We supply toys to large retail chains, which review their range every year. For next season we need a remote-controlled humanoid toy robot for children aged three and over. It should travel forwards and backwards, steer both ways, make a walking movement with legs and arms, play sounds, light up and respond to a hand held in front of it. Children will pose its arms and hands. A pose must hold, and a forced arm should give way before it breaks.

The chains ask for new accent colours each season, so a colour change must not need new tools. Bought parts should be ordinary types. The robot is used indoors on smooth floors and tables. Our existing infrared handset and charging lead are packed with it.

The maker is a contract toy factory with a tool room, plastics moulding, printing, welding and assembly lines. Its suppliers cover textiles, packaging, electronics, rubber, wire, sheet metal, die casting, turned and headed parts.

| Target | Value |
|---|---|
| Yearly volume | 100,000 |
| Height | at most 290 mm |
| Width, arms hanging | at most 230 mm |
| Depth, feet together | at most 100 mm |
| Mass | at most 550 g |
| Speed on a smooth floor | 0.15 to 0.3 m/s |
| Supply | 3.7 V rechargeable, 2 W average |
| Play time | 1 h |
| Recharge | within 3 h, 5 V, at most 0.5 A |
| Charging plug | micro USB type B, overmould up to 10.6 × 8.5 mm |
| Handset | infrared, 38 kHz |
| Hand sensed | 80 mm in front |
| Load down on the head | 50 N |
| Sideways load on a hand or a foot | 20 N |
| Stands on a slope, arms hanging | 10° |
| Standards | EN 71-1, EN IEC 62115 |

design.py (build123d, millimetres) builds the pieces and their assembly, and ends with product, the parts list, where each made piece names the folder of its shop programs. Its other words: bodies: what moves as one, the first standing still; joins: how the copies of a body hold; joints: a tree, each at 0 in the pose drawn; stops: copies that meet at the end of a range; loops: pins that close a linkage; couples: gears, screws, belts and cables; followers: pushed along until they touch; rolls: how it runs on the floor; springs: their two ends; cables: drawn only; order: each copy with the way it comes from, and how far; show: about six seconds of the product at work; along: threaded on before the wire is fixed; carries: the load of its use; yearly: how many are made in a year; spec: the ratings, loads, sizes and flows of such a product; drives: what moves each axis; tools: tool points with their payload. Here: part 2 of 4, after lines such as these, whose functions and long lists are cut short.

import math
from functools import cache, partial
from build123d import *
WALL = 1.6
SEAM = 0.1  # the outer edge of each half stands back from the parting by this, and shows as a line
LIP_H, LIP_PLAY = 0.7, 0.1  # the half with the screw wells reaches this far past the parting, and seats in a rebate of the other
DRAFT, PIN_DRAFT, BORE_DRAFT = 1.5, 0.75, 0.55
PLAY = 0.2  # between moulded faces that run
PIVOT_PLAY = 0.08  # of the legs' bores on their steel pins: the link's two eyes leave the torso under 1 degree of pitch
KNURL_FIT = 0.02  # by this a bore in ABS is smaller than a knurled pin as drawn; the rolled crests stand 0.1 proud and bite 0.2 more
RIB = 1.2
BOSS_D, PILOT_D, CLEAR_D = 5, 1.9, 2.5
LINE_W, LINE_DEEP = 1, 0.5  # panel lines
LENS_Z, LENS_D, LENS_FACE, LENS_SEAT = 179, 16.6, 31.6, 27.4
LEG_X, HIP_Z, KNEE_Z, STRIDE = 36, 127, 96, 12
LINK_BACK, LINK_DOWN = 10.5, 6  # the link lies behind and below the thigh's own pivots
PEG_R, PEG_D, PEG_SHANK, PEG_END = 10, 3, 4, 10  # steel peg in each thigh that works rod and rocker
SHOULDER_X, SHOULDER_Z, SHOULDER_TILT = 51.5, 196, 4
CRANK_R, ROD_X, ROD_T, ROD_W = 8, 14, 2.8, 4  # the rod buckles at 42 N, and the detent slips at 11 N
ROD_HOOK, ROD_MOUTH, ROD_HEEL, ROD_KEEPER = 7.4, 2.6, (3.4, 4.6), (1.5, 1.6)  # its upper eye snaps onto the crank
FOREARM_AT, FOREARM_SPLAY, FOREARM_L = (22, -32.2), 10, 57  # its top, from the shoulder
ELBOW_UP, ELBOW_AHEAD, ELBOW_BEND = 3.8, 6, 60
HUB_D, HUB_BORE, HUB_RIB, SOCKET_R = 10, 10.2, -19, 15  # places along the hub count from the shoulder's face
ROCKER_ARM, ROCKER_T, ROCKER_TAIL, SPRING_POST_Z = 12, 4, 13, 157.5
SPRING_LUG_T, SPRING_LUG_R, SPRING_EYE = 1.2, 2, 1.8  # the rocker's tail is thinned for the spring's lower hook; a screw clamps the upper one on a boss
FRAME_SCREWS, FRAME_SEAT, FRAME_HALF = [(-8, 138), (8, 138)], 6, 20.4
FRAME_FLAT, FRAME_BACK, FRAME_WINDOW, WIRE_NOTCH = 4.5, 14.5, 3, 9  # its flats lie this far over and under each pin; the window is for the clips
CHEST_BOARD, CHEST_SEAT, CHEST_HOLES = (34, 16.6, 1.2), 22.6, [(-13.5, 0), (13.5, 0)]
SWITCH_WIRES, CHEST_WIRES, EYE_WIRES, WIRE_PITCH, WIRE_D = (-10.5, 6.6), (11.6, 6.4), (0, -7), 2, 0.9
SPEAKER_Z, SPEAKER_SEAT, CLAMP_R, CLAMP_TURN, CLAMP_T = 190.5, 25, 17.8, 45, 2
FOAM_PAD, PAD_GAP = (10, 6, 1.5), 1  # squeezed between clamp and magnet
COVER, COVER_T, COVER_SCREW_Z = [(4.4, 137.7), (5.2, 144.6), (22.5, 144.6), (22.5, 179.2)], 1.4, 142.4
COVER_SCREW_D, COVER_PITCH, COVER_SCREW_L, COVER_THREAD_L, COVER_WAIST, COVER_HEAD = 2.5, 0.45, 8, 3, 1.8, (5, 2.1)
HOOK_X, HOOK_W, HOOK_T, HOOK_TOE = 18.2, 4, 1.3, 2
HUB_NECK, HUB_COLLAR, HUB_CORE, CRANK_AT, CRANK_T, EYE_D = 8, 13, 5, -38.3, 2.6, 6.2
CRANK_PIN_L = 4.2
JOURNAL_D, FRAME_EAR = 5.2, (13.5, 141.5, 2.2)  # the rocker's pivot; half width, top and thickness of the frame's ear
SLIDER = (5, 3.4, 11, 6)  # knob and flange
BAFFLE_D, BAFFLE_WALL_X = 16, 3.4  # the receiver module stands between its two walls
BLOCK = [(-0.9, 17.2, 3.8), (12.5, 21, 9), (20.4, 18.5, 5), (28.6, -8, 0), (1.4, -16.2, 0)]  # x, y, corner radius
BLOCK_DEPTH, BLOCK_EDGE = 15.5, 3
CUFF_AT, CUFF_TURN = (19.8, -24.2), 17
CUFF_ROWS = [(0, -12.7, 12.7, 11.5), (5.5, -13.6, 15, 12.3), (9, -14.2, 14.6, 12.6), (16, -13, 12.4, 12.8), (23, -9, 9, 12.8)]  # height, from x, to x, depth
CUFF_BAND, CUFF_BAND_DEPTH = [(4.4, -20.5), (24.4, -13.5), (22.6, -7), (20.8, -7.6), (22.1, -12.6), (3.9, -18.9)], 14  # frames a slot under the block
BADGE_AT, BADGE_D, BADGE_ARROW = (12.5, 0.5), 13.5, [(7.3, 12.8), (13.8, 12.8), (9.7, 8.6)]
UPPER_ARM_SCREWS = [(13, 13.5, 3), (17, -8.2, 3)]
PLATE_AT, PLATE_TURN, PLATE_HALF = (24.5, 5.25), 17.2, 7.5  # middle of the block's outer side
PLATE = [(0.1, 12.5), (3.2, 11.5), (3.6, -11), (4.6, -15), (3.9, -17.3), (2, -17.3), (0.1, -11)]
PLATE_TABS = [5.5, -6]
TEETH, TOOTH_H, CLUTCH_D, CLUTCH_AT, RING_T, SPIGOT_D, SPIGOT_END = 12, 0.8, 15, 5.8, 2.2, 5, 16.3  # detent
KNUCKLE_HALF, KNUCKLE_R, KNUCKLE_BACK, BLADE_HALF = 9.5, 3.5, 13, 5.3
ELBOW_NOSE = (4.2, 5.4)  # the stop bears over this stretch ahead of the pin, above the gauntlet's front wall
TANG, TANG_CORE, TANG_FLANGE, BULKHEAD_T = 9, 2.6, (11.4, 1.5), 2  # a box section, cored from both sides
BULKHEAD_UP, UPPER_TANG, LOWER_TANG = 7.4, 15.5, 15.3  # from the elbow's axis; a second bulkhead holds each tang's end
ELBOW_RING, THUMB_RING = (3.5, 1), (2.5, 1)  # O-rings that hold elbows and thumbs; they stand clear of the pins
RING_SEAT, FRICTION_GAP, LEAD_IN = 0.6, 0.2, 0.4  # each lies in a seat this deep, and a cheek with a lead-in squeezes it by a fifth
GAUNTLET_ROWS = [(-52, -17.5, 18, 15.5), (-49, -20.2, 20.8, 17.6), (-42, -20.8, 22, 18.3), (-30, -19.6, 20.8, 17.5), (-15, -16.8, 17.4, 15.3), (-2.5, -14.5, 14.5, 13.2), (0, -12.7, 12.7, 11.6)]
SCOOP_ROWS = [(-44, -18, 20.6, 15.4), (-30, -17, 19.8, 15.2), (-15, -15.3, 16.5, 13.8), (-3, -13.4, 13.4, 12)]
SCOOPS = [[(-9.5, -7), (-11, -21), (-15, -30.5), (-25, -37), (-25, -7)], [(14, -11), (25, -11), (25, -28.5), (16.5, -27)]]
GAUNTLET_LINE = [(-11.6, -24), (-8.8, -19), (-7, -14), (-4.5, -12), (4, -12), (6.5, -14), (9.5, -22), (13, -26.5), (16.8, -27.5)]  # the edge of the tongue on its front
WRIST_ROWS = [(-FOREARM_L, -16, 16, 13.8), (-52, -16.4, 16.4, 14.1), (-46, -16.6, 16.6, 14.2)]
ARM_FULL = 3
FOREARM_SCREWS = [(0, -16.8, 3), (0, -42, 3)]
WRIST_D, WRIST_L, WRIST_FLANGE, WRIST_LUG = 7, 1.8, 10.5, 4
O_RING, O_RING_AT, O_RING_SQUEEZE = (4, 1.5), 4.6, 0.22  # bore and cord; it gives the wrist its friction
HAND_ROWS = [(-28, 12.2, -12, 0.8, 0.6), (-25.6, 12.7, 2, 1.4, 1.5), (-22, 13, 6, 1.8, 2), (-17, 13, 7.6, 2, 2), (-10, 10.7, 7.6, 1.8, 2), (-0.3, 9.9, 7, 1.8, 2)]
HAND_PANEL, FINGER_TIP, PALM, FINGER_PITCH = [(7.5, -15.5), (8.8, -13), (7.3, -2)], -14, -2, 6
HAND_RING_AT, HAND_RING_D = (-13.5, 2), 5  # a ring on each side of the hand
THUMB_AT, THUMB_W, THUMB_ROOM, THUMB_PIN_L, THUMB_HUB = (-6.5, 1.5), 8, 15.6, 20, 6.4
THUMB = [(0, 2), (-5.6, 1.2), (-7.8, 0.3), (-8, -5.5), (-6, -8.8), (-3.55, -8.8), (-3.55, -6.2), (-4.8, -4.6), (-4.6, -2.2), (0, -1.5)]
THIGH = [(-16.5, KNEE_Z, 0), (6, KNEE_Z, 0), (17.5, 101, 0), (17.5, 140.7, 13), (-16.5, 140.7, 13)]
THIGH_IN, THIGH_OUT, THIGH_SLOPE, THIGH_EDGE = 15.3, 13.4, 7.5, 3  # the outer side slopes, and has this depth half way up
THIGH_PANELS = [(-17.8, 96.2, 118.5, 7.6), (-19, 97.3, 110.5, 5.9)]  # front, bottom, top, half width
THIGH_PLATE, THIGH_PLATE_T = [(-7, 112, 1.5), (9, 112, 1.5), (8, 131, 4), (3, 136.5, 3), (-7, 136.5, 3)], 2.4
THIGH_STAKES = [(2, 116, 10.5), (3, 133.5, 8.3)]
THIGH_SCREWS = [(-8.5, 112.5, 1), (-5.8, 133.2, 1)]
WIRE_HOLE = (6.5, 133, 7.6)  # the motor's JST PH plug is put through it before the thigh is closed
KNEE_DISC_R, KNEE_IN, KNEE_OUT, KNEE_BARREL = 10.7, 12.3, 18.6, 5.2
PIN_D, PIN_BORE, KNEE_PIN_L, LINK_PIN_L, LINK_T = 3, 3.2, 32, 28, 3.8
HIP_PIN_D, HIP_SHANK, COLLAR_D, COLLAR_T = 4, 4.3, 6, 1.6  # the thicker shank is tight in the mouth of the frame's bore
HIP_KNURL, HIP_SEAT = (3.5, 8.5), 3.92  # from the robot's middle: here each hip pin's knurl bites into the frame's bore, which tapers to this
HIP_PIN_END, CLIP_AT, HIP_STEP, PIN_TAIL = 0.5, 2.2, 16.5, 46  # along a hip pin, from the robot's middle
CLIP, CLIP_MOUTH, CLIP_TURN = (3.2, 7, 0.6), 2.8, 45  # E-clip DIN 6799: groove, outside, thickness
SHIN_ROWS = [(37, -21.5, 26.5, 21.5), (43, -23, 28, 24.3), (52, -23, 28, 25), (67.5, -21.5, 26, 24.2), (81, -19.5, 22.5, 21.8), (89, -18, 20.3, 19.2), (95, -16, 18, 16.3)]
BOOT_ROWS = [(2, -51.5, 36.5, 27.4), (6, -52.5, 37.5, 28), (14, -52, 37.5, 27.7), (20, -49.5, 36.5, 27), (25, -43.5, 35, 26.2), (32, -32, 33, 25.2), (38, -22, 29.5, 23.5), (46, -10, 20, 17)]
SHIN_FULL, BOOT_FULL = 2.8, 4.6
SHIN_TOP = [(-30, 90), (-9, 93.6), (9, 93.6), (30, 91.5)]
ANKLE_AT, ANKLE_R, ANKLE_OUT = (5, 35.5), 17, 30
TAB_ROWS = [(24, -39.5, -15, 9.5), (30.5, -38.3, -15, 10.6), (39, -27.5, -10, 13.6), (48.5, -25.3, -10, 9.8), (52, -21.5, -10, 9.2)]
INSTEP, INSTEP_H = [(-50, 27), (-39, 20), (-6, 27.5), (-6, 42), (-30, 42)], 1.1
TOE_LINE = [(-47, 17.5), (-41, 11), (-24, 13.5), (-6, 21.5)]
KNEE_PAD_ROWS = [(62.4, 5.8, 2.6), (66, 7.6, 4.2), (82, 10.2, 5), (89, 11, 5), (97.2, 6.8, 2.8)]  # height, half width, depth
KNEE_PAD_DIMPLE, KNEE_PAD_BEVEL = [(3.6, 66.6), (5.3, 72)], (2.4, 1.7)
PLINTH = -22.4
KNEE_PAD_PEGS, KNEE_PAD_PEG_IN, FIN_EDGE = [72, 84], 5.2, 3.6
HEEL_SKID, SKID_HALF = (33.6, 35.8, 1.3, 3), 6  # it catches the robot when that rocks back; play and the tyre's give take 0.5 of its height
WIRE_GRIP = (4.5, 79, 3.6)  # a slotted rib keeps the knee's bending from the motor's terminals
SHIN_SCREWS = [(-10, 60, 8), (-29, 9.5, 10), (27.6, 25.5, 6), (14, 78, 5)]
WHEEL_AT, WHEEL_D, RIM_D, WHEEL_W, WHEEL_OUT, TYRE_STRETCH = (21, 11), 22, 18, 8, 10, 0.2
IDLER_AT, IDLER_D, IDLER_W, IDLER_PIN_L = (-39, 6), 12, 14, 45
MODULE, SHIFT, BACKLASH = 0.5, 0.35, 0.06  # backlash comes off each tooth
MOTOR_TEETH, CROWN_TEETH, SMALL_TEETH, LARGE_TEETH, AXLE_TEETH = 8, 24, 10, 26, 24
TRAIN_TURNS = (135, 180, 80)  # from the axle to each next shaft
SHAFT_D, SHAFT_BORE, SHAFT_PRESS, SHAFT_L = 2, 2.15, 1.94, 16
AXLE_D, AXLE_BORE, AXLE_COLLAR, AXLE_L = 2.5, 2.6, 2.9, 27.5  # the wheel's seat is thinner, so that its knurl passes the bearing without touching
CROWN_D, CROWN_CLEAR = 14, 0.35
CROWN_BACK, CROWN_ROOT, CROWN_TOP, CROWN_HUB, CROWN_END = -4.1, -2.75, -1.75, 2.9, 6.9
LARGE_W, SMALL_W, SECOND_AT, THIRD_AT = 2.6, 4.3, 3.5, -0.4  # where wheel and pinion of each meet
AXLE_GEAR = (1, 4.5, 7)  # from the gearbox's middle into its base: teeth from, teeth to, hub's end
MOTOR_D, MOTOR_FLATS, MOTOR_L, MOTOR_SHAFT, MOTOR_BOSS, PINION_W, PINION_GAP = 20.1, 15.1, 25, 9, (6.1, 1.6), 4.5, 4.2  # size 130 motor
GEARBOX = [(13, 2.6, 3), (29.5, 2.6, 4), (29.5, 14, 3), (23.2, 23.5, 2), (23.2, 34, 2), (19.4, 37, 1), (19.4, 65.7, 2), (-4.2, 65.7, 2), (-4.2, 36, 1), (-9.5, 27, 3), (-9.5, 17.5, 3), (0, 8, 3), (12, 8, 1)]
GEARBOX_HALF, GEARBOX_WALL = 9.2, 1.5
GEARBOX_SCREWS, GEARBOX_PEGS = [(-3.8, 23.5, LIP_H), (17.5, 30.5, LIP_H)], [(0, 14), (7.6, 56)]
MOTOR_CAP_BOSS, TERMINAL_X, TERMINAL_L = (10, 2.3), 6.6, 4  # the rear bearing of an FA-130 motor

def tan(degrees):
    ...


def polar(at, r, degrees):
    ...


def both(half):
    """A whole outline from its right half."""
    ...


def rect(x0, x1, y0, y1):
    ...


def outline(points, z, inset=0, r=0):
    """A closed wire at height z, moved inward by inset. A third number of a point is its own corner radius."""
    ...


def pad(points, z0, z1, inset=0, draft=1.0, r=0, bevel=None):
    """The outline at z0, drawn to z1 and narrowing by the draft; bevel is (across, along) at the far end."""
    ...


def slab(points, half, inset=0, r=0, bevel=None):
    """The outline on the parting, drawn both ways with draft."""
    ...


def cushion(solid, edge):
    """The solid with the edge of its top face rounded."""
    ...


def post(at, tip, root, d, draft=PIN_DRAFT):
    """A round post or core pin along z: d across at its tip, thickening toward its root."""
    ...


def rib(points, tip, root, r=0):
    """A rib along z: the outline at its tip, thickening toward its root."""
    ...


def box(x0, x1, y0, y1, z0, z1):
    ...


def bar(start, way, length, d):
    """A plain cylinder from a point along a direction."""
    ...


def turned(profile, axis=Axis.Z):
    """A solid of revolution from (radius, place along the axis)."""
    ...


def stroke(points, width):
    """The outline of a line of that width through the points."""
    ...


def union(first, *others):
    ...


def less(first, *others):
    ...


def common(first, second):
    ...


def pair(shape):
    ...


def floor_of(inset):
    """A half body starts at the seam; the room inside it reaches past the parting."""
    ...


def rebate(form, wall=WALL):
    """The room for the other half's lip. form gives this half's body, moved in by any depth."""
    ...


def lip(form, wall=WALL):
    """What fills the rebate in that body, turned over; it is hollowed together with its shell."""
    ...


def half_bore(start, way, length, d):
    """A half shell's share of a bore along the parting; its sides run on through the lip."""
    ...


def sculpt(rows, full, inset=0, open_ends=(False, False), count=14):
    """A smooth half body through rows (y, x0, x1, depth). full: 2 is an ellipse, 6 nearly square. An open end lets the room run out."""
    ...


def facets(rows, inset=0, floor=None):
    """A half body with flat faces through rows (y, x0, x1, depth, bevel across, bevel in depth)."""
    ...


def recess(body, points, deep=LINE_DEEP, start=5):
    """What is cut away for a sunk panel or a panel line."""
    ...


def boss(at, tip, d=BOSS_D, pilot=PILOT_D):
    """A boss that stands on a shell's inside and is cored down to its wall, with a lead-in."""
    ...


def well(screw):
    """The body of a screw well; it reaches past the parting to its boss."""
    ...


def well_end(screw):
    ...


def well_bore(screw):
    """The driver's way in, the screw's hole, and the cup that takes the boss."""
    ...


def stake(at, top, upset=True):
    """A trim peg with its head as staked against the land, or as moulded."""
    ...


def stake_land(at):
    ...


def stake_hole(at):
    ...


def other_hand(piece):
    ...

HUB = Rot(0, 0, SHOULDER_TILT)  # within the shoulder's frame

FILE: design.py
def make_baffle():
    """Stands on the chest board, keeps the window in its seat, and shades the receiver from both emitters"""
    high, reach = LENS_SEAT - 1 - CHEST_SEAT, CHEST_HOLES[1][0]
    with BuildPart() as baffle:
        add(turned([(BAFFLE_D / 2 - 1, 0), (BAFFLE_D / 2 + 0.2, 0), (BAFFLE_D / 2 + 0.1, high), (BAFFLE_D / 2 - 0.9, high)]))
        for x in (-BAFFLE_WALL_X, BAFFLE_WALL_X):
            add(pad(rect(x - 0.65, x + 0.65, -6.8, 6.8), 0, high - PLAY, draft=PIN_DRAFT))
            add(pad(rect(x - 0.56, x + 0.56, -5.4, 5.4), high - 1, high + 3, draft=BORE_DRAFT))
        add(pair(pad(rect(BAFFLE_D / 2 - 0.5, reach - 1.5, -3.2, 3.2), 0, 1.2)))  # ears that the bosses key
        with Locations(*CHEST_HOLES):
            Cylinder(BOSS_D / 2 + PLAY, 4, mode=Mode.SUBTRACT)
    return baffle.part


def make_speaker_clamp():
    """A foam pad on it presses the speaker into its seat"""
    with BuildPart() as clamp:
        with BuildSketch():
            SlotCenterToCenter(2 * CLAMP_R, FOAM_PAD[1])
            with GridLocations(2 * CLAMP_R, 0, 2, 1):
                Circle(CLEAR_D / 2, mode=Mode.SUBTRACT)
        extrude(amount=-CLAMP_T)
    return clamp.part


def make_slider():
    """Sits on the switch's lever, with its flange behind the back wall"""
    with BuildPart() as slider:
        add(pad(rect(-SLIDER[2] / 2, SLIDER[2] / 2, -SLIDER[3] / 2, SLIDER[3] / 2), 0, 1, r=1))
        add(pad(rect(-SLIDER[0] / 2, SLIDER[0] / 2, -SLIDER[1] / 2, SLIDER[1] / 2), 1, 4.8, r=0.6, bevel=(0.3, 0.3)))
        add(pad(rect(-1.08, 1.08, -0.82, 0.82), 0, 3.9, draft=BORE_DRAFT), mode=Mode.SUBTRACT)
    return slider.part


def make_cell_cover(tapped=True):
    """Two hooks slide up under the back wall, and one captive screw holds it there"""
    top, sides, toe = COVER[-1][1], (HOOK_X - HOOK_W / 2, HOOK_X + HOOK_W / 2), -WALL - 0.1
    with BuildPart() as cover:
        add(pad(both(COVER), 0, COVER_T, r=1.2, bevel=(0.5, 0.5)))
        add([*pair(box(*sides, top - HOOK_T, top, toe, 0)), *pair(box(*sides, top - HOOK_T, top + HOOK_TOE, toe - HOOK_T, toe))])
        with Locations((0, COVER_SCREW_Z)):
            Cylinder((COVER_SCREW_D if tapped else COVER_SCREW_D - COVER_PITCH) / 2, 4 * COVER_T, mode=Mode.SUBTRACT)
            r, rim = COVER_HEAD[0] / 2 + PLAY, COVER_T + COVER_HEAD[1] + 0.1
            add(turned([(r, COVER_T - 0.2), (r + 1.15, COVER_T - 0.2), (r + 1.1, rim), (r + 0.05, rim)]))  # shrouds the screw's head
    return cover.part


# ---------------------------------------------------------------- linkage

LINK_AT = (LINK_BACK, HIP_Z - LINK_DOWN)
ROD_MID = ROD_X + ROD_T / 2
ROD_TOP = (CRANK_R, SHOULDER_Z - (SHOULDER_X - ROD_MID) * tan(SHOULDER_TILT))
ROD_L = math.dist((-PEG_R, HIP_Z), ROD_TOP)
ROD_LEAN = math.degrees(math.asin((CRANK_R + PEG_R) / ROD_L))


def sleeve(half, d, bore, draft=0):
    """A tube along z about the parting, with draft and a lead-in at both ends; its bore widens from the parting by the draft given."""
    mouth = bore / 2 + (half - 0.3) * tan(draft)
    side = [(d / 2 - half * tan(BORE_DRAFT), half), (mouth + 0.3, half), (mouth, half - 0.3)]
    return turned([(d / 2, 0), *side, *[(bore / 2, 0)] * bool(draft), *[(r, -z) for r, z in side[::-1]]])


def frame_openings():
    """The screw holes of the ear, and the window in which the hip pins' ends take their clips."""
    ends = [Wire.make_polygon([(x, y, z) for y, z in rect(-CLIP[1] / 2 - 0.4 - more, FRAME_FLAT + 0.5 + more, -FRAME_WINDOW - more, FRAME_WINDOW + more)])
            for x, more in ((-FRAME_SEAT - 1, 0.07), (CLIP[1] - 0.5, -0.07))]
    return [Solid.make_loft(ends, True), *[bar((-FRAME_SEAT - 1, z - HIP_Z, x), (1, 0, 0), FRAME_EAR[2] + 1.5, CLEAR_D) for x, z in FRAME_SCREWS]]


def make_hip_frame():
    """A bar into which the four hip pins are pressed, about the hip's axis. Its ends sit in the pelvis's walls, and its ear is screwed to the front half."""
    (half, top, thick), flat, low = FRAME_EAR, FRAME_FLAT, -LINK_DOWN
    mouth, keel = HIP_SEAT / 2 + (FRAME_HALF - 0.3) * tan(BORE_DRAFT), -FRAME_FLAT - 1.7
    side = [(mouth, FRAME_HALF - 0.3), (mouth + 0.3, FRAME_HALF), (0, FRAME_HALF)]
    with BuildPart() as frame:
        add(slab([(-FRAME_SEAT, flat, 1), (-FRAME_SEAT, -flat, 1), (1.8, -flat), (LINK_BACK - 3.4, low - flat), (FRAME_BACK, low - flat, 1),
                  (FRAME_BACK, low + 1.8), (FRAME_BACK - 2, low + flat),  # clears the legs of the charging socket
                  (LINK_BACK - 1.8, low + flat), (3.4, flat)], FRAME_HALF))
        add(slab([(-FRAME_SEAT, top - HIP_Z), (-FRAME_SEAT, keel), (5, keel), (5, -3), (thick - FRAME_SEAT, -3), (thick - FRAME_SEAT, top - HIP_Z)], half))
        add([box(-FRAME_SEAT - ROD_KEEPER[0], 0.5 - FRAME_SEAT, 1 - flat, flat - 1, z, z + ROD_KEEPER[1]) for z in (ROD_X - PLAY - ROD_KEEPER[1], PLAY - ROD_X)])  # keep the rods on their pegs
        with Locations((0, 0), (LINK_BACK, low)):
            add(turned([(HIP_SEAT / 2, 0), *side, *[(r, -z) for r, z in side[::-1]]]), mode=Mode.SUBTRACT)
        add([post((LINK_BACK / 2, low / 2), way * (FRAME_WINDOW + 2), way * (FRAME_HALF + 1), 3.6, BORE_DRAFT) for way in (1, -1)], mode=Mode.SUBTRACT)  # cores it out
        add(frame_openings(), mode=Mode.SUBTRACT)
    return frame.part


def make_rocker():
    """A see-saw whose forks lead the thighs' pegs in between round noses; the spring hooks into a thin lug on its tail."""
    nose, gap, root = 1.3, PEG_D / 2 + 0.1, ROCKER_TAIL - 4.5
    with BuildPart() as rocker:
        with BuildSketch():
            prong = [(PEG_END - 1, gap + 1), (ROCKER_ARM, gap + 0.7), (ROCKER_ARM + 0.3, gap + 2 * nose - 0.1), (7.5, 6.4), (3, 5)]
            Polygon(*both([*[(x, -y) for x, y in prong[::-1]], (PEG_END - 1.5, 0), *prong]), align=None)
            with GridLocations(2 * ROCKER_ARM, 2 * (gap + nose), 2, 2):
                Circle(nose)
            with Locations((0, root / 2)):
                SlotCenterToCenter(root, 4.4, rotation=90)
            Circle(JOURNAL_D / 2 + 0.15, mode=Mode.SUBTRACT)
        extrude(amount=ROCKER_T)
        with BuildSketch(Plane.XY.offset(ROCKER_T / 2)):
            with Locations((0, (root + ROCKER_TAIL) / 2)):
                SlotCenterToCenter(ROCKER_TAIL - root, 2 * SPRING_LUG_R, rotation=90)
            with Locations((0, ROCKER_TAIL)):
                Circle(SPRING_EYE / 2, mode=Mode.SUBTRACT)
        extrude(amount=SPRING_LUG_T / 2, both=True)
        lead_in = Wire.make_polygon([(PEG_END - 1.4, y, z) for y, z in both([(gap + 1, 0), (gap - 0.1, 1.1)])])
        add(pair(Solid.extrude(Face(lead_in), (ROCKER_ARM, 0, 0))), mode=Mode.SUBTRACT)
    return rocker.part


def make_arm_rod():
    """Its heel butts on the hip frame and keeps it upright until its upper eye, which is open to the front, snaps onto the crank."""
    throat = [(0, ROD_MOUTH / 2), (-1.8, ROD_MOUTH / 2), (-ROD_HOOK / 2 - 0.3, ROD_MOUTH / 2 + 1.2)]
    with BuildPart() as rod:
        with BuildSketch():
            with Locations((0, ROD_L / 2)):
                Rectangle(ROD_W, ROD_L)
            Circle(EYE_D / 2)
            with Locations(Rot(0, 0, ROD_LEAN)):
                RectangleRounded(*ROD_HEEL, 0.5, align=(Align.MIN, Align.MAX))
            Circle(PIN_BORE / 2, mode=Mode.SUBTRACT)
            with Locations(Pos(0, ROD_L) * Rot(0, 0, ROD_LEAN)):
                Circle(ROD_HOOK / 2)
                Circle(PIN_BORE / 2 + 0.1, mode=Mode.SUBTRACT)  # room for the crank's tilt
                Polygon(*throat, *[(x, -y) for x, y in throat[::-1]], align=None, mode=Mode.SUBTRACT)
        extrude(amount=ROD_T / 2, both=True)
    return rod.part


def face_teeth():
    """The detent's ring of teeth, standing on z = 0."""
    pitch = 2 * math.pi / TEETH
    ends = [Wire.make_polygon([(r, -0.43 * pitch * r, 0), (r, 0.43 * pitch * r, 0), (r, 0.05 * pitch * r, TOOTH_H), (r, -0.05 * pitch * r, TOOTH_H)]) for r in (CLUTCH_D / 2 - 3.5, CLUTCH_D / 2 - 0.4)]
    return [Rot(0, 0, 360 * k / TEETH) * Solid.make_loft(ends, True) for k in range(TEETH)]


def make_shoulder_hub():
    """Along x: crank, a collar outside the torso's rib, one inside its wall that takes a pull on the arm, toothed flange, and the spigot for ring and spring."""
    neck, collar, r, end, wall = HUB_NECK / 2, HUB_COLLAR / 2, HUB_D / 2, CRANK_AT - CRANK_T, -WALL - 0.3
    with BuildPart() as hub:
        add(turned([(0, end), (neck, end), (neck, HUB_RIB - 2.5), (r, HUB_RIB - 1.5), (r, HUB_RIB + 1), (collar, HUB_RIB + 1.15), (collar, HUB_RIB + 2.5), (r, HUB_RIB + 2.7),
                    (r, wall - 1.9), (collar, wall - 1.7), (collar, wall - 0.1), (r, wall), (r, CLUTCH_AT - 2.1), (CLUTCH_D / 2, CLUTCH_AT - 1.9), (CLUTCH_D / 2, CLUTCH_AT), (SPIGOT_D / 2, CLUTCH_AT), (SPIGOT_D / 2 - 0.11, SPIGOT_END - 0.3), (SPIGOT_D / 2 - 0.4, SPIGOT_END), (0, SPIGOT_END)], Axis.X))
        add(slab(rect(end, CRANK_AT, 0, CRANK_R + 2.6), 2.6))
        add(turned([(0, CRANK_AT - 1), (PEG_D / 2, CRANK_AT - 1), (PEG_D / 2, CRANK_AT + CRANK_PIN_L - 0.3), (PEG_D / 2 - 0.3, CRANK_AT + CRANK_PIN_L), (0, CRANK_AT + CRANK_PIN_L)], Axis.X).moved(Pos(0, CRANK_R)))
        add([Pos(CLUTCH_AT, 0) * Rot(0, 90, 0) * tooth for tooth in face_teeth()])
        add([Rot(0, 90, 0) * post((0, 0), CLUTCH_AT - 0.8, end - 1, HUB_CORE - 0.9, BORE_DRAFT), Rot(0, 90, 0) * post((0, 0), CLUTCH_AT + 1.5, SPIGOT_END + 1, PILOT_D - 0.17, BORE_DRAFT)], mode=Mode.SUBTRACT)
    return hub.part


def make_detent_ring():
    """Its two ears slide between ribs of the upper arm. It floats on the spigot, so that they carry only its torque."""
    with BuildPart() as ring:
        with BuildSketch():
            Circle(CLUTCH_D / 2)
            RectangleRounded(CLUTCH_D + 6, 3, 0.5)
            Circle(SPIGOT_D / 2 + 0.25, mode=Mode.SUBTRACT)
        extrude(amount=-RING_T)
        add([Rot(0, 0, 180 / TEETH) * tooth for tooth in face_teeth()])
    return ring.part


# ---------------------------------------------------------------- arm

CUFF = Pos(*CUFF_AT) * Rot(0, 0, CUFF_TURN)
FOREARM = Pos(*FOREARM_AT) * Rot(0, 0, FOREARM_SPLAY)
SHOULDER_PLATE = Pos(*PLATE_AT) * Rot(0, 0, PLATE_TURN)


@cache
def upper_arm_form(inset=0):
    block = cushion(pad(BLOCK, floor_of(inset), BLOCK_DEPTH - inset, inset), BLOCK_EDGE - inset)
    return union(block, CUFF * sculpt(CUFF_ROWS, ARM_FULL, inset, (True, False), count=10))


def bulkhead(low):
    """A wall across the arm, this far above the elbow's axis."""
    return rib(rect(-18, 18, ELBOW_UP + low + 0.05, ELBOW_UP + low + BULKHEAD_T - 0.05), -2, 20)


def tang_notch(low, high):
    return pad(rect(-KNUCKLE_HALF - 0.1, KNUCKLE_HALF + 0.1, ELBOW_UP + low, ELBOW_UP + high), -1, TANG / 2 + 0.05)


def upper_arm_notches():
    return [HUB * half_bore((-1, 0, 0), (1, 0, 0), CLUTCH_AT, HUB_BORE), FOREARM * tang_notch(BULKHEAD_UP - 0.6, UPPER_TANG + 0.3),
            *[SHOULDER_PLATE * pad(rect(-WALL - 0.6, 1, y - 2.1, y + 2.1), -1, 3.1) for y in PLATE_TABS]]


@cache
def upper_arm(back):
    with BuildPart() as arm:
        add([upper_arm_form(), lip(upper_arm_form)] if back else upper_arm_form())
        add(common(pad(CUFF_BAND, 5, CUFF_BAND_DEPTH + 1, draft=0), Pos(0, 0, CUFF_BAND_DEPTH - CUFF_ROWS[2][3]) * CUFF * sculpt(CUFF_ROWS, ARM_FULL, count=10)))
        if not back:
            with BuildSketch(Plane.XY.offset(BLOCK_DEPTH)):
                with Locations(BADGE_AT):
                    Circle(BADGE_D / 2 + LINE_W / 2)
                    Circle(BADGE_D / 2 - LINE_W / 2, mode=Mode.SUBTRACT)
                add(Face(outline(BADGE_ARROW, 0, -0.2), [outline(BADGE_ARROW, 0, LINE_W - 0.2)]))
            extrude(amount=-LINE_DEEP, mode=Mode.SUBTRACT)
        inside = [HUB * rib(rect(0.8, CLUTCH_AT - 2.35, -7.5, 7.5), -2, 20), FOREARM * bulkhead(BULKHEAD_UP), FOREARM * bulkhead(UPPER_TANG - BULKHEAD_T)]
        inside.append(HUB * rib(rect(0.8, CLUTCH_AT + 1, SOCKET_R - 4.2, SOCKET_R - 4.2 + RIB), -2, 20))  # backs the wall where it bears on the socket's rim
        key = [(0, 1.65), (5.5, 1.65), (5.5, 1.65 + RIB), (1.6 + RIB, 1.65 + RIB), (1.6 + RIB, 7), (1.6, 7), (1.6, 1.65 + RIB), (0, 1.65 + RIB)]  # a buttressed rib on each side of the detent ring's ear
        inside += [HUB * rib([(CLUTCH_AT + x, side * y) for x, y in key], CLUTCH_D / 2 + 0.3, 20) for side in (-1, 1)]
        inside += [well(screw) if back else boss(screw, screw[2]) for screw in UPPER_ARM_SCREWS]
        add(less(upper_arm_form(WALL), *inside), mode=Mode.SUBTRACT)
        if back:
            add([*map(well_end, UPPER_ARM_SCREWS)])
            add([*map(well_bore, UPPER_ARM_SCREWS)], mode=Mode.SUBTRACT)
        else:
            add(rebate(upper_arm_form), mode=Mode.SUBTRACT)
        add(upper_arm_notches(), mode=Mode.SUBTRACT)
    return arm.part


def make_left_upper_arm_front():
    return upper_arm(False)


def make_right_upper_arm_front():
    return other_hand(upper_arm(False))


def make_right_upper_arm_rear():
    return upper_arm(True)


def make_left_upper_arm_rear():
    return other_hand(upper_arm(True))


def make_shoulder_plate():
    """Two T-shaped tabs are caught in the seam of the upper arm."""
    with BuildPart() as plate:
        add(slab(PLATE, PLATE_HALF, bevel=(0.6, 1.6)))
        for y in PLATE_TABS:
            head = -WALL - 0.2
            add(slab([(1, y - 2), (1, y + 2), (head, y + 2), (head, y + 3.3), (head - 1.3, y + 3.3), (head - 1.3, y - 3.3), (head, y - 3.3), (head, y - 2)], 3))
    return plate.part


def tang(way, start, flanges, end):
    """The outline of a knuckle's tang with its flanges, about the elbow's axis, with x forward. way: 1 up, -1 down."""
    r, (wide, thick) = TANG / 2, TANG_FLANGE
    side = [(r, start), *[spot for y in flanges for spot in ((r, y), (wide / 2, y), (wide / 2, y + thick), (r, y + thick))], (r, end)]
    return [(x - ELBOW_AHEAD, way * y) for x, y in both(side)]


def tang_cores(way, start, end):
    outline = rect(-ELBOW_AHEAD - TANG_CORE / 2, -ELBOW_AHEAD + TANG_CORE / 2, way * start, way * (end - (TANG - TANG_CORE) / 2))
    return [pad(outline, side, side * KNUCKLE_HALF, draft=-BORE_DRAFT, r=0.8) for side in (1, -1)]


def ring_seat(ring, face):
    """The recess that grips an O-ring, in the end of a hub that lies at that height."""
    return post((0, 0), face - math.copysign(RING_SEAT, face), face, ring[0] + 2 * ring[1], 0)


def make_upper_knuckle():
    """A blade with the eye. Its heel butts on the lower knuckle when the arm is straight, and its nose on the forearm when it is bent."""
    under, mid = BULKHEAD_UP - 0.1 - TANG_FLANGE[1], -ELBOW_AHEAD
    nose = [polar(polar((0, 0), ELBOW_UP + PLAY - 0.03, ELBOW_BEND - 90), along, ELBOW_BEND) for along in ELBOW_NOSE]
    with BuildPart() as upper:
        add(slab(tang(1, KNUCKLE_R + 0.3, [under, BULKHEAD_UP + BULKHEAD_T + 0.1], UPPER_TANG), KNUCKLE_HALF))
        add(slab([(-KNUCKLE_BACK, 0.02), (-1, 0.02), (2, -2.4), *nose, (4.8, 3.3), (1, KNUCKLE_R + 0.2), (mid + TANG / 2 - 0.3, under + 0.3),
                  (mid - TANG / 2 + 0.3, under + 0.3), (1 - KNUCKLE_BACK, KNUCKLE_R - 0.5)], BLADE_HALF - 0.2))
        Cylinder(KNUCKLE_R - 1, 2 * BLADE_HALF, mode=Mode.SUBTRACT)
        add(sleeve(BLADE_HALF, 2 * KNUCKLE_R, PIN_BORE - 0.05, BORE_DRAFT))
        add([pad(rect(mid - 2.4, mid + 1.8, 1.4, 3.3), 0, way * BLADE_HALF, draft=-BORE_DRAFT, r=0.8) for way in (1, -1)], mode=Mode.SUBTRACT)  # cores it out
        add([*tang_cores(1, under, UPPER_TANG), *[ring_seat(ELBOW_RING, way * BLADE_HALF) for way in (1, -1)]], mode=Mode.SUBTRACT)
    return upper.part


def knuckle_slot(top=KNUCKLE_R + 1):
    """The room between the lower knuckle's cheeks."""
    half, low = BLADE_HALF + FRICTION_GAP, -ELBOW_UP
    side = [(-KNUCKLE_BACK - 1, -0.02), (-KNUCKLE_R - 0.4, -0.02), (-KNUCKLE_R + 0.1, -1.9), (-KNUCKLE_R + 0.8, low), (KNUCKLE_R + 1, low), (KNUCKLE_R + 1.5, top), (-KNUCKLE_BACK - 1, top)]
    mouth = [(half - 0.1, KNUCKLE_R - 0.8), (half + LEAD_IN, KNUCKLE_R - 0.1), (half + LEAD_IN + 0.02 * top, top)]
    lead_in = Solid.extrude(Face(Wire.make_polygon([(-KNUCKLE_BACK - 1, y, z) for z, y in both(mouth)])), (KNUCKLE_BACK + KNUCKLE_R + 2, 0, 0))
    return union(Solid.make_loft([Wire.make_polygon([(x, y, way * (half + y * tan(BORE_DRAFT))) for x, y in side]) for way in (-1, 1)], True), lead_in)


def make_lower_knuckle():
    """A fork whose cheeks grip the pin and squeeze a ring against each side of the blade."""
    r, base = KNUCKLE_R, ELBOW_UP - PLAY
    with BuildPart() as lower:
        add(slab([(-KNUCKLE_BACK, r - 0.5), (r, r, r - 0.2), (r, -base, r - 0.2), *tang(-1, base, [ELBOW_UP + WALL + PLAY], LOWER_TANG), (1 - KNUCKLE_BACK, -base)], KNUCKLE_HALF))
        add([knuckle_slot(), bore(-KNUCKLE_HALF, KNUCKLE_HALF, PIN_D - KNURL_FIT), *tang_cores(-1, base, LOWER_TANG)], mode=Mode.SUBTRACT)
    return lower.part


def make_elbow_pin():
    """Knurled at the end that goes in last."""
    return make_dowel(PIN_D, 2 * KNUCKLE_HALF)


@cache
def forearm_form(inset=0):
    scoops = [pad(scoop, -2, 30, -inset, draft=-3) for scoop in SCOOPS]
    return union(less(sculpt(GAUNTLET_ROWS, ARM_FULL, inset, count=16), *scoops), sculpt(SCOOP_ROWS, ARM_FULL, inset, count=6), sculpt(WRIST_ROWS, ARM_FULL, inset, count=4))


def forearm_notches():
    return [tang_notch(-LOWER_TANG - 0.3, 1 - ELBOW_UP), half_bore((0, -FOREARM_L - 1, 0), (0, 1, 0), WRIST_L + 1.6, WRIST_D),
            half_bore((0, O_RING_AT - FOREARM_L - 1.5, 0), (0, 1, 0), 3, O_RING[0] + 2 * (O_RING[1] - O_RING_SQUEEZE))]


@cache
def forearm(back):
    seat, stop = O_RING_AT - FOREARM_L, WRIST_FLANGE / 2 + 0.5
    with BuildPart() as arm:
        add([forearm_form(), lip(forearm_form)] if back else forearm_form())
        if not back:
            add(recess(sculpt(GAUNTLET_ROWS, ARM_FULL, count=16), stroke(GAUNTLET_LINE, LINE_W)), mode=Mode.SUBTRACT)
        inside = [bulkhead(-LOWER_TANG), rib(rect(-7.5, 7.5, seat - 0.65, seat + 0.65), -2, 20)]  # the rib is the O-ring's seat
        inside += pair(rib(rect(stop, stop + RIB, 1 - FOREARM_L, seat), WRIST_LUG / 2 + 0.05, 20)) if back else []  # the hand's lug stops on these
        inside += [well(screw) if back else boss(screw, screw[2]) for screw in FOREARM_SCREWS]
        add(less(forearm_form(WALL), *inside), mode=Mode.SUBTRACT)
        if back:
            add([*map(well_end, FOREARM_SCREWS)])
            add([*map(well_bore, FOREARM_SCREWS)], mode=Mode.SUBTRACT)
        else:
            add(rebate(forearm_form), mode=Mode.SUBTRACT)
        add(forearm_notches(), mode=Mode.SUBTRACT)
    return arm.part


def make_left_forearm_front():
    return forearm(False)


def make_right_forearm_front():
    return other_hand(forearm(False))


def make_right_forearm_rear():
    return forearm(True)


def make_left_forearm_rear():
    return other_hand(forearm(True))


def hand_form(inset=0):
    return facets([(y, -half, half, *rest) for y, half, *rest in HAND_ROWS], inset, FINGER_TIP - inset)


def palm_cut():
    """What is cut away under the palm, up to the bent fingers."""
    tips = HAND_ROWS[0][0]
    side = [(10, PALM), (tips + 7.5, PALM), (tips + 3, FINGER_TIP + 1), (tips + 2.6, FINGER_TIP - 3), (10, FINGER_TIP - 3)]
    return Solid.extrude(Face(Wire.make_polygon([(-20, y, z) for y, z in side])), (40, 0, 0))


def thumb_pin_hole():
    return bar((-40, *THUMB_AT), (1, 0, 0), 80, SHAFT_D - KNURL_FIT)


def hand_side(d, deep):
    """A round patch of the hand's side, from that depth outward."""
    return less(bar((5, *HAND_RING_AT), (1, 0, 0), 40, d), Pos(-deep, 0, 0) * hand_form())


def make_hand():
    """Its wrist lies along y, and its back looks along z."""
    r, flange, stub, form = (WRIST_D - PLAY) / 2, WRIST_L, O_RING[0] / 2 + 0.04, hand_form()
    with BuildPart() as hand:
        add(form)
        add(pad(both(HAND_PANEL), 6, HAND_ROWS[3][2] + 1.2, bevel=(1, 1)))
        add([less(box(x - 0.45, x + 0.45, -30, -21, FINGER_TIP - 1, 9), Pos(0, 0.5, -0.3) * form) for x in (-FINGER_PITCH, 0, FINGER_PITCH)], mode=Mode.SUBTRACT)
        add(pair(less(hand_side(HAND_RING_D + LINE_W, LINE_DEEP), bar((0, *HAND_RING_AT), (1, 0, 0), 50, HAND_RING_D - LINE_W))), mode=Mode.SUBTRACT)
        thumb_rest = rib(rect(-13, 13, THUMB_AT[0] - 7.6, THUMB_AT[0] - 7.6 + RIB), PALM - 1, 10)
        cheeks = pair(pad(rect(THUMB_ROOM / 2 - 0.08, 15, THUMB_AT[0] - 3.3, THUMB_AT[0] + 3.3), 10, PALM, draft=PIN_DRAFT, bevel=(LEAD_IN, 1)))
        add([less(hand_form(WALL), thumb_rest, *cheeks), palm_cut()], mode=Mode.SUBTRACT)
        add(turned([(0, -1), (r, -1), (r, flange), (WRIST_FLANGE / 2, flange + 0.15), (WRIST_FLANGE / 2, flange + 1.5), (stub, flange + 1.7), (stub, O_RING_AT + 1), (stub + 0.4, O_RING_AT + 1.2),
                    (stub, O_RING_AT + 2), (0, O_RING_AT + 2)], Axis.Y))
        add(pad(rect(-WRIST_LUG / 2, WRIST_LUG / 2, flange + 0.2, flange + 1.45), 0, WRIST_FLANGE / 2 + 2.2, draft=BORE_DRAFT))  # stop lug
        add([pad(rect(-1.5, 1.5, -0.2, flange + 0.3), -WRIST_FLANGE / 2 - 1, 1.5), thumb_pin_hole()], mode=Mode.SUBTRACT)
    return hand.part


def make_thumb_pin():
    """Knurled at the end that goes in last."""
    return make_dowel(SHAFT_D, THUMB_PIN_L)


def make_thumb():
    """About its pin, with x toward the back of the hand."""
    with BuildPart() as thumb:
        add(slab(THUMB, THUMB_W / 2, bevel=(0.5, 0.8)))
        Cylinder(SHAFT_D - 0.4, THUMB_W, mode=Mode.SUBTRACT)
        add(sleeve((THUMB_ROOM - FRICTION_GAP) / 2, THUMB_HUB, SHAFT_BORE))
        add(ring_seat(THUMB_RING, (FRICTION_GAP - THUMB_ROOM) / 2), mode=Mode.SUBTRACT)
    return thumb.part


# ---------------------------------------------------------------- leg

HIP, KNEE, KNEE_LINK_AT = (0, HIP_Z), (0, KNEE_Z), (LINK_BACK, KNEE_Z - LINK_DOWN)
THIGH_SIDE = Pos(0, (KNEE_Z + THIGH[-1][1]) / 2, THIGH_OUT) * Rot(-THIGH_SLOPE, 0, 0)
PEG = (-PEG_R, HIP_Z)
COLLAR_AT = LEG_X - THIGH_IN + WALL + 0.1  # the collars of hip pins and peg bear inside the thigh's inner wall


def over_thigh(height):
    return THIGH_SIDE * box(-50, 50, -50, 50, height, 40)


def thigh_form(inner, inset=0):
    floor = floor_of(inset)
    body = pad(THIGH, floor, THIGH_IN - inset, inset) if inner else less(pad(THIGH, floor, 20, inset), over_thigh(-inset))
    side, root = KNEE_IN - 0.3 - inset, THIGH[0][0] + 5
    panels = [pad([(front, low), (root, low), (root, high + root - front), (front, high)], floor, wide - inset, inset, bevel=(0.9, 0.9)) for front, low, high, wide in THIGH_PANELS]
    return less(union(cushion(body, THIGH_EDGE - inset), *panels, post(KNEE, side + 1, floor, 2 * (KNEE_BARREL - inset), 1)), post(KNEE, side, 30, 2 * (KNEE_DISC_R + 0.4 + inset), 1))


def thigh_notch():
    """The link and the motor's wires leave here."""
    return pad(rect(KNEE_BARREL + 0.8, 20, KNEE_Z - 4, KNEE_Z + 10), -1, 7.5)

@cache
def thigh(inner):
    with BuildPart() as half:
        add([thigh_form(True), lip(partial(thigh_form, False))] if inner else thigh_form(False))
        inside = [post(KNEE, KNEE_IN - 3.3, 20, 2 * KNEE_BARREL - 2)]
        if inner:
            add(less(thigh_form(True, WALL), *inside, *map(well, THIGH_SCREWS)), mode=Mode.SUBTRACT)
            add([*map(well_end, THIGH_SCREWS)])
            add([*map(well_bore, THIGH_SCREWS)], mode=Mode.SUBTRACT)
            with BuildSketch(Plane.XY.offset(THIGH_IN - WALL - 0.5)):
                reach, turn = math.dist(HIP, LINK_AT), -math.degrees(math.atan2(LINK_DOWN, LINK_BACK))
                swing = STRIDE - math.degrees(PLAY / reach)
                SlotArc(Edge.make_three_point_arc(*[polar(HIP, reach, turn + k * swing) for k in (-1, 0, 1)]), HIP_SHANK + 2 * PLAY)  # its ends stop the stride
                for at, d in ((HIP, HIP_SHANK + PIVOT_PLAY), (PEG, PEG_SHANK + PLAY), (WIRE_HOLE[:2], WIRE_HOLE[2])):
                    with Locations(at):
                        Circle(d / 2)
            extrude(amount=WALL + 1, mode=Mode.SUBTRACT)
        else:
            tail = PIN_TAIL - LEG_X  # bosses take the tails of hip pin and peg, and a rib keeps the link's pin in
            inside += [boss(at, tail - 3.5, d + 3, d + play + 0.05) for at, d, play in ((HIP, HIP_PIN_D, PIVOT_PLAY), (PEG, PEG_D, PLAY))]
            inside.append(rib(stroke([(LINK_AT[0] - 1.5, LINK_AT[1] - 2.7), (LINK_AT[0] + 1.5, LINK_AT[1] + 2.7)], 1.4), tail + PLAY, 20))
            inside += [post(at, tail + PLAY, 20, HIP_PIN_D + 0.4) for at in (HIP, LINK_AT)]  # the press drives both pins into the frame through these pads
            add(less(thigh_form(False, WALL), *inside, *[boss(screw, screw[2]) for screw in THIGH_SCREWS], *map(stake_land, THIGH_STAKES)), mode=Mode.SUBTRACT)
            add([rebate(partial(thigh_form, False)), *map(stake_hole, THIGH_STAKES)], mode=Mode.SUBTRACT)
        add([Pos(*KNEE) * bore(KNEE_IN - 3.3, KNEE_IN - 0.3, PIN_D + PIVOT_PLAY), thigh_notch()], mode=Mode.SUBTRACT)
    return half.part


def make_left_outer_thigh():
    return thigh(False)


def make_right_outer_thigh():
    return other_hand(thigh(False))


def make_right_inner_thigh():
    return thigh(True)


def make_left_inner_thigh():
    return other_hand(thigh(True))


def make_left_thigh_plate(upset=True):
    with BuildPart() as plate:
        add(cushion(less(pad(THIGH_PLATE, 8, 20), over_thigh(THIGH_PLATE_T)), 1))
        add(over_thigh(0.02), mode=Mode.INTERSECT)
        add([less(stake(at, 20, upset), over_thigh(1)) for at in THIGH_STAKES])
    return plate.part


def make_right_thigh_plate(upset=True):
    return other_hand(make_left_thigh_plate(upset))


def make_leg_link():
    """Its upper eye lies at the origin"""
    length = HIP_Z - KNEE_Z
    with BuildPart() as link:
        add(slab(rect(-2, 2, -length, 0), LINK_T / 2 - 0.2))
        for y, pin in ((0, HIP_PIN_D), (-length, PIN_D)):
            with Locations((0, y)):
                Cylinder(pin / 2 + 1, LINK_T, mode=Mode.SUBTRACT)
                add(sleeve(LINK_T / 2, pin + 3.2, pin + PIVOT_PLAY))
    return link.part


@cache
def boot(inset=0):
    return sculpt(BOOT_ROWS, BOOT_FULL, inset, count=18)


@cache
def shin_form(inset=0):
    floor, front = floor_of(inset), PLINTH + 0.1
    plinth = facets([(y, front, -6, x + 0.2, 0.5, 0.5) for y, x, _ in KNEE_PAD_ROWS], inset)
    upper = union(sculpt(SHIN_ROWS, SHIN_FULL, inset, (False, True)), plinth)
    r, out = ANKLE_R - inset, ANKLE_OUT - inset
    dish = ANKLE_R / 2 + inset / 2
    ankle = Pos(*ANKLE_AT) * turned([(0, floor), (r, floor), (r - 0.6, out - 3), (r - 3.6, out), (dish + 0.3, out), (dish, out - LINE_DEEP), (0, out - LINE_DEEP)])
    if not inset:
        top = pad([*SHIN_TOP, (SHIN_TOP[-1][0], 110), (SHIN_TOP[0][0], 110)], -1, 30, draft=0)
        knee = Pos(*KNEE) * turned([(0, KNEE_IN + 2.6), (KNEE_DISC_R, KNEE_IN + 2.6), (KNEE_DISC_R - 0.1, KNEE_OUT - 1.4), (KNEE_DISC_R - 1.6, KNEE_OUT), (0, KNEE_OUT)])
        upper = union(less(upper, top), knee)
    instep = common(boot(inset - INSTEP_H), pad(INSTEP, -2, 40, inset))
    return union(upper, boot(inset), instep, ankle, facets([(*row, 1.2, 1.2) for row in TAB_ROWS], inset))


def shin_notches(inner):
    """Openings along the parting: for gearbox and wheel, for the idler, and for the knee pad's fin."""
    wheel = GEARBOX_HALF + 0.4 if inner else WHEEL_OUT + WHEEL_W + 0.8
    return [pad(rect(WHEEL_AT[0] - 9.4, WHEEL_AT[0] + 9.4, 0, 6), -1, wheel), pad(rect(IDLER_AT[0] - 6.6, IDLER_AT[0] + 6.6, 0, 6), -1, IDLER_W / 2 + PLAY),
            pad(rect(PLINTH - 1, PLINTH + 3, KNEE_PAD_PEGS[0] - FIN_EDGE - PLAY, KNEE_PAD_PEGS[1] + FIN_EDGE + PLAY), -1, 1.15)]


def wire_grip():
    x, y, past = WIRE_GRIP
    return less(rib(rect(x - 2.2, x + 2.2, y - RIB / 2, y + RIB / 2), -past, 30), pad(rect(x - WIRE_D / 2, x + WIRE_D / 2, y - 2, y + 2), -0.6, -past - 1, draft=-BORE_DRAFT))


@cache
def shin(inner):
    """Shin and boot are one moulding, with the sole."""
    with BuildPart() as half:
        add([shin_form(), pad(rect(*HEEL_SKID), SEAM, SKID_HALF, r=0.6), *([lip(shin_form)] if inner else [])])
        add(recess(boot(), stroke(TOE_LINE, LINE_W), start=12), mode=Mode.SUBTRACT)
        inside = [boss(KNEE_LINK_AT, LINK_T / 2 + PLAY, EYE_D - 0.4, PIN_BORE), *[boss(peg, GEARBOX_HALF + 0.05, EYE_D, PIN_BORE) for peg in GEARBOX_PEGS]]  # the first one's taper grips the link pin's end
        inside.append(less(rib(rect(IDLER_AT[0] - 2.3, IDLER_AT[0] + 2.3, 2.8, IDLER_AT[1] + 2.2), IDLER_W / 2 + PLAY + 0.05, 40), post(IDLER_AT, 30, 0, SHAFT_BORE - 0.3, BORE_DRAFT)))
        pegs = [] if inner else [wire_grip(), *[post((PLINTH + KNEE_PAD_PEG_IN, y), -2.5, 30, PIN_D) for y in KNEE_PAD_PEGS]]
        webs = [] if inner else [rib(rect(PLINTH, PLINTH + KNEE_PAD_PEG_IN, y - RIB / 2, y + RIB / 2), 1.3, 30) for y in KNEE_PAD_PEGS]
        inside += pegs + webs + [well(screw) if inner else boss(screw, screw[2]) for screw in SHIN_SCREWS]
        add(less(shin_form(WALL), *inside), mode=Mode.SUBTRACT)
        add(post(KNEE, KNEE_IN, KNEE_OUT - 1, EYE_D))
        if inner:
            add([*map(well_end, SHIN_SCREWS)])
            add([*map(well_bore, SHIN_SCREWS)], mode=Mode.SUBTRACT)
        else:
            add(rebate(shin_form), mode=Mode.SUBTRACT)
            add([common(peg, box(-30, 30, 0, 100, -9, LIP_H)) for peg in pegs])
        add([bore(KNEE_IN, KNEE_PIN_L / 2 + PLAY, PIN_D, blind=True).moved(Pos(*KNEE)), *shin_notches(inner)], mode=Mode.SUBTRACT)  # the knee pin is a push fit
    return half.part


def make_left_outer_shin():
    return shin(False)


def make_right_outer_shin():
    return other_hand(shin(False))


def make_right_inner_shin():
    return shin(True)


def make_left_inner_shin():
    return other_hand(shin(True))


def knee_pad_form(inset=0):
    return facets([(y, -half, half, depth, *KNEE_PAD_BEVEL) for y, half, depth in KNEE_PAD_ROWS], inset, -inset)


def knee_pad_holes():
    return [bar((-3, y, -KNEE_PAD_PEG_IN), (1, 0, 0), 40, PIN_D + 0.3) for y in KNEE_PAD_PEGS]


def make_knee_pad():
    """Its fin passes between the shin halves and hangs on two pegs."""
    with BuildPart() as knee:
        add(knee_pad_form())
        add(less(pad(both(KNEE_PAD_DIMPLE), 1, 9, draft=0, r=1.2), Pos(0, 0, -LINE_DEEP) * knee_pad_form()), mode=Mode.SUBTRACT)
        add(knee_pad_form(WALL), mode=Mode.SUBTRACT)
        add(pad(rect(-1, 1, KNEE_PAD_PEGS[0] - FIN_EDGE, KNEE_PAD_PEGS[1] + FIN_EDGE), KNEE_PAD_ROWS[2][2] - WALL + 0.2, -KNEE_PAD_PEG_IN - FIN_EDGE, draft=PIN_DRAFT))
        add(knee_pad_holes(), mode=Mode.SUBTRACT)
    return knee.part


def collar_pin(d, shank, tip, step):
    """The profile of a headed pin: end, thicker shank, a collar that bears on z = 0, and tail. tip and step count from the robot's middle."""
    r, end, cone, tail = d / 2, tip - COLLAR_AT, step - COLLAR_AT, PIN_TAIL - COLLAR_AT
    return [(0, end), (r - 0.3, end), (r, end + 0.3), (r, cone), (shank / 2, cone + (shank / 2 - r) / tan(30)), (shank / 2, 0), (COLLAR_D / 2, 0), (COLLAR_D / 2, COLLAR_T),
            (r, COLLAR_T), (r, tail - 0.3), (r - 0.3, tail), (0, tail)]


HIP_PIN = collar_pin(HIP_PIN_D, HIP_SHANK, HIP_PIN_END, HIP_STEP)
DRIVE_PEG = collar_pin(PEG_D, PEG_SHANK, PEG_END, ROD_X + ROD_T + 0.1)
CLIP_GROOVE = (CLIP_AT - COLLAR_AT - 0.05, CLIP_AT - COLLAR_AT + CLIP[2])


def make_hip_pin():
    """Hardened to class 10.9, and knurled near its end. The groove takes a DIN 6799 clip; the links' two pins are the same and need none"""
    with BuildPart() as pin:
        add(turned(HIP_PIN))
        add(turned(rect(CLIP[0] / 2, HIP_PIN_D, *CLIP_GROOVE)), mode=Mode.SUBTRACT)
    return pin.part


def make_knee_pin():
    """Longer than ISO 2338 lists for its diameter."""
    return make_dowel(PIN_D, KNEE_PIN_L)


def make_idler_pin():
    """Longer than ISO 2338 lists for its diameter."""
    return make_dowel(SHAFT_D, IDLER_PIN_L)


def make_drive_peg():
    """Its end passes through the arm rod into the rocker's fork"""
    with BuildPart() as peg:
        add(turned(DRIVE_PEG))
    return peg.part


# ---------------------------------------------------------------- foot drive

THIRD = polar(WHEEL_AT, MODULE * (SMALL_TEETH + AXLE_TEETH) / 2, TRAIN_TURNS[0])
SECOND = polar(THIRD, MODULE * (SMALL_TEETH + LARGE_TEETH) / 2, TRAIN_TURNS[1])
CROWN = polar(SECOND, MODULE * (SMALL_TEETH + LARGE_TEETH) / 2, TRAIN_TURNS[2])
MOTOR_FACE = CROWN[1] + PINION_GAP + MOTOR_SHAFT


def flank(teeth, shift, r):
    """Half the angle that a 20 degree involute tooth takes at radius r."""
    involute = lambda angle: math.tan(angle) - angle
    base = MODULE * teeth / 2 * math.cos(math.radians(20))
    return (math.pi / 2 + 2 * shift * tan(20) - BACKLASH / MODULE) / teeth + involute(math.radians(20)) - involute(math.acos(min(base / r, 1)))


def gear(teeth, shift, z0, z1):
    pitch = MODULE * teeth / 2
    root, tip = pitch + MODULE * (shift - 1.25), pitch + MODULE * (shift + 0.9)
    start = max(root, pitch * math.cos(math.radians(20)))
    edges = []
    for k in range(teeth):
        spot = lambda r, side, tooth=k: (*polar((0, 0), r, 360 * tooth / teeth + side * math.degrees(flank(teeth, shift, r))), z0)
        for side in (-1, 1):
            edges.append(Edge.make_three_point_arc(*[spot(r, side) for r in (start, (start + tip) / 2, tip)]))
            edges += [Edge.make_line(spot(root, side), spot(start, side))] if start > root else []
        edges += [Edge.make_line(spot(tip, -1), spot(tip, 1)), Edge.make_line(spot(root, 1), spot(root, -1, k + 1))]
    return Solid.extrude(Face(Wire(edges)), (0, 0, z1 - z0))


def crown_tooth():
    """At each radius it is the rack that rolls on the motor's pinion there."""
    ends, ratio = [], CROWN_TEETH / MOTOR_TEETH
    for r in (MODULE * CROWN_TEETH / 2 - 0.1, MODULE * CROWN_TEETH / 2 + 0.9):
        rolling = r / ratio
        slope = math.tan(math.acos(MODULE * MOTOR_TEETH / 2 * math.cos(math.radians(20)) / rolling))
        half = lambda z: math.pi * r / CROWN_TEETH - rolling * flank(MOTOR_TEETH, SHIFT, rolling) - BACKLASH + (-z - rolling) * slope
        ends.append(Wire.make_polygon([(r, side * half(z), z) for side, z in ((-1, CROWN_ROOT), (1, CROWN_ROOT), (1, CROWN_TOP), (-1, CROWN_TOP))]))
    return Solid.make_loft(ends, True)


def bore(z0, z1, d, blind=False):
    """A hole with a lead-in at each open end."""
    end = [(d / 2, z1)] if blind else [(d / 2, z1 - 0.3), (d / 2 + 0.15, z1)]
    return turned([(0, z0), (d / 2 + 0.15, z0), (d / 2, z0 + 0.3), *end, (0, z1)])


def make_pinion():
    with BuildPart() as pinion:
        add(gear(MOTOR_TEETH, SHIFT, 0, PINION_W))
        add(bore(0, PINION_W, SHAFT_PRESS), mode=Mode.SUBTRACT)
    return pinion.part


def make_crown_gear():
    with BuildPart() as crown:
        add(post((0, 0), CROWN_BACK, CROWN_ROOT, CROWN_D, 0))
        add([Rot(0, 0, 360 * k / CROWN_TEETH) * crown_tooth() for k in range(CROWN_TEETH)])
        add([post((0, 0), CROWN_HUB, CROWN_ROOT, MODULE * (SMALL_TEETH + 2.8)), gear(SMALL_TEETH, SHIFT, CROWN_HUB, CROWN_END)])
        add(bore(CROWN_BACK, CROWN_END, SHAFT_BORE), mode=Mode.SUBTRACT)
    return crown.part


def make_compound_gear():
    with BuildPart() as compound:
        add([gear(LARGE_TEETH, -SHIFT, 0, LARGE_W), gear(SMALL_TEETH, SHIFT, -SMALL_W, 0)])
        add(bore(-SMALL_W, LARGE_W, SHAFT_BORE), mode=Mode.SUBTRACT)
    return compound.part


def make_axle_gear():
    """Its two faces run between thrust posts of lid and base; the hub's end, which is gated, stands 0.7 clear of the wall."""
    face, top, hub = AXLE_GEAR
    with BuildPart() as wheel:
        add([gear(AXLE_TEETH, -SHIFT, face, top), post((0, 0), hub, top, 5.5)])
        add(bore(face, hub, AXLE_D - KNURL_FIT), mode=Mode.SUBTRACT)
    return wheel.part


def axle_profile():
    """About the gearbox's middle: journal, a collar on which the gear stops from either side, journal, and the wheel's seat."""
    r, seat, collar, tip = AXLE_D / 2, SHAFT_D / 2, AXLE_GEAR[0], WHEEL_OUT + WHEEL_W
    return [(0, tip - AXLE_L), (r - 0.2, tip - AXLE_L), (r, tip - AXLE_L + 0.2), (r, -collar), (AXLE_COLLAR / 2, -collar), (AXLE_COLLAR / 2, collar), (r, collar),
            (r, GEARBOX_HALF), (seat, WHEEL_OUT - 0.4), (seat, tip - 0.2), (seat - 0.2, tip), (0, tip)]


def make_axle():
    """Knurled under the gear and under the wheel."""
    with BuildPart() as axle:
        add(turned(axle_profile()))
    return axle.part


def make_wheel():
    r = RIM_D / 2
    with BuildPart() as wheel:
        add(turned([(0, -0.5), (2.4, -0.5), (2.4, 0), (r + 1, 0), (r + 1, 1), (r, 1), (r - 0.07, WHEEL_W - 0.5), (r - 0.4, WHEEL_W), (r - 1.4, WHEEL_W), (r - 1.5, WALL), (2.5, WALL), (2.4, WHEEL_W), (0, WHEEL_W)]))
        add(bore(-0.5, WHEEL_W, SHAFT_D - KNURL_FIT), mode=Mode.SUBTRACT)
    return wheel.part


def make_tyre():
    """Stretched onto the rim."""
    with BuildPart() as tyre:
        with BuildSketch(Plane.XZ):
            with Locations((RIM_D / 2 - TYRE_STRETCH, 0)):
                Rectangle((WHEEL_D - RIM_D) / 2 + TYRE_STRETCH, WHEEL_W - 1, align=(Align.MIN, Align.CENTER))
        revolve(axis=Axis.Z)
        fillet(tyre.edges().filter_by(GeomType.CIRCLE).group_by(SortBy.RADIUS)[-1], 0.8)
    return tyre.part


def make_idler():
    r, half = IDLER_D / 2, IDLER_W / 2
    side = [(r, 0), (r - 0.07, half - 0.9), (r - 0.5, half - 0.4), (r - 1.3, half - 0.4), (r - 1.4, 0.8), (2.4, 0.8), (2.3, half), (0, half)]
    with BuildPart() as idler:
        add(turned([*side, *[(x, -z) for x, z in side[:0:-1]]]))
        add(bore(-half, half, SHAFT_BORE), mode=Mode.SUBTRACT)
    return idler.part


def gearbox_form(inset=0):
    return pad(GEARBOX, floor_of(inset), GEARBOX_HALF - inset, inset, bevel=None if inset else (0.5, 0.5))


def gearbox_notches():
    end = MOTOR_FACE + MOTOR_L
    return [half_bore((CROWN[0], MOTOR_FACE - 3, 0), (0, 1, 0), 4, MOTOR_BOSS[0] + 0.1),
            union(half_bore((CROWN[0], end - 1, 0), (0, 1, 0), 5, MOTOR_CAP_BOSS[0] + PLAY), pad(rect(CROWN[0] - TERMINAL_X - 1, CROWN[0] + TERMINAL_X + 1, end - 1, end + 4), -1, 2))]
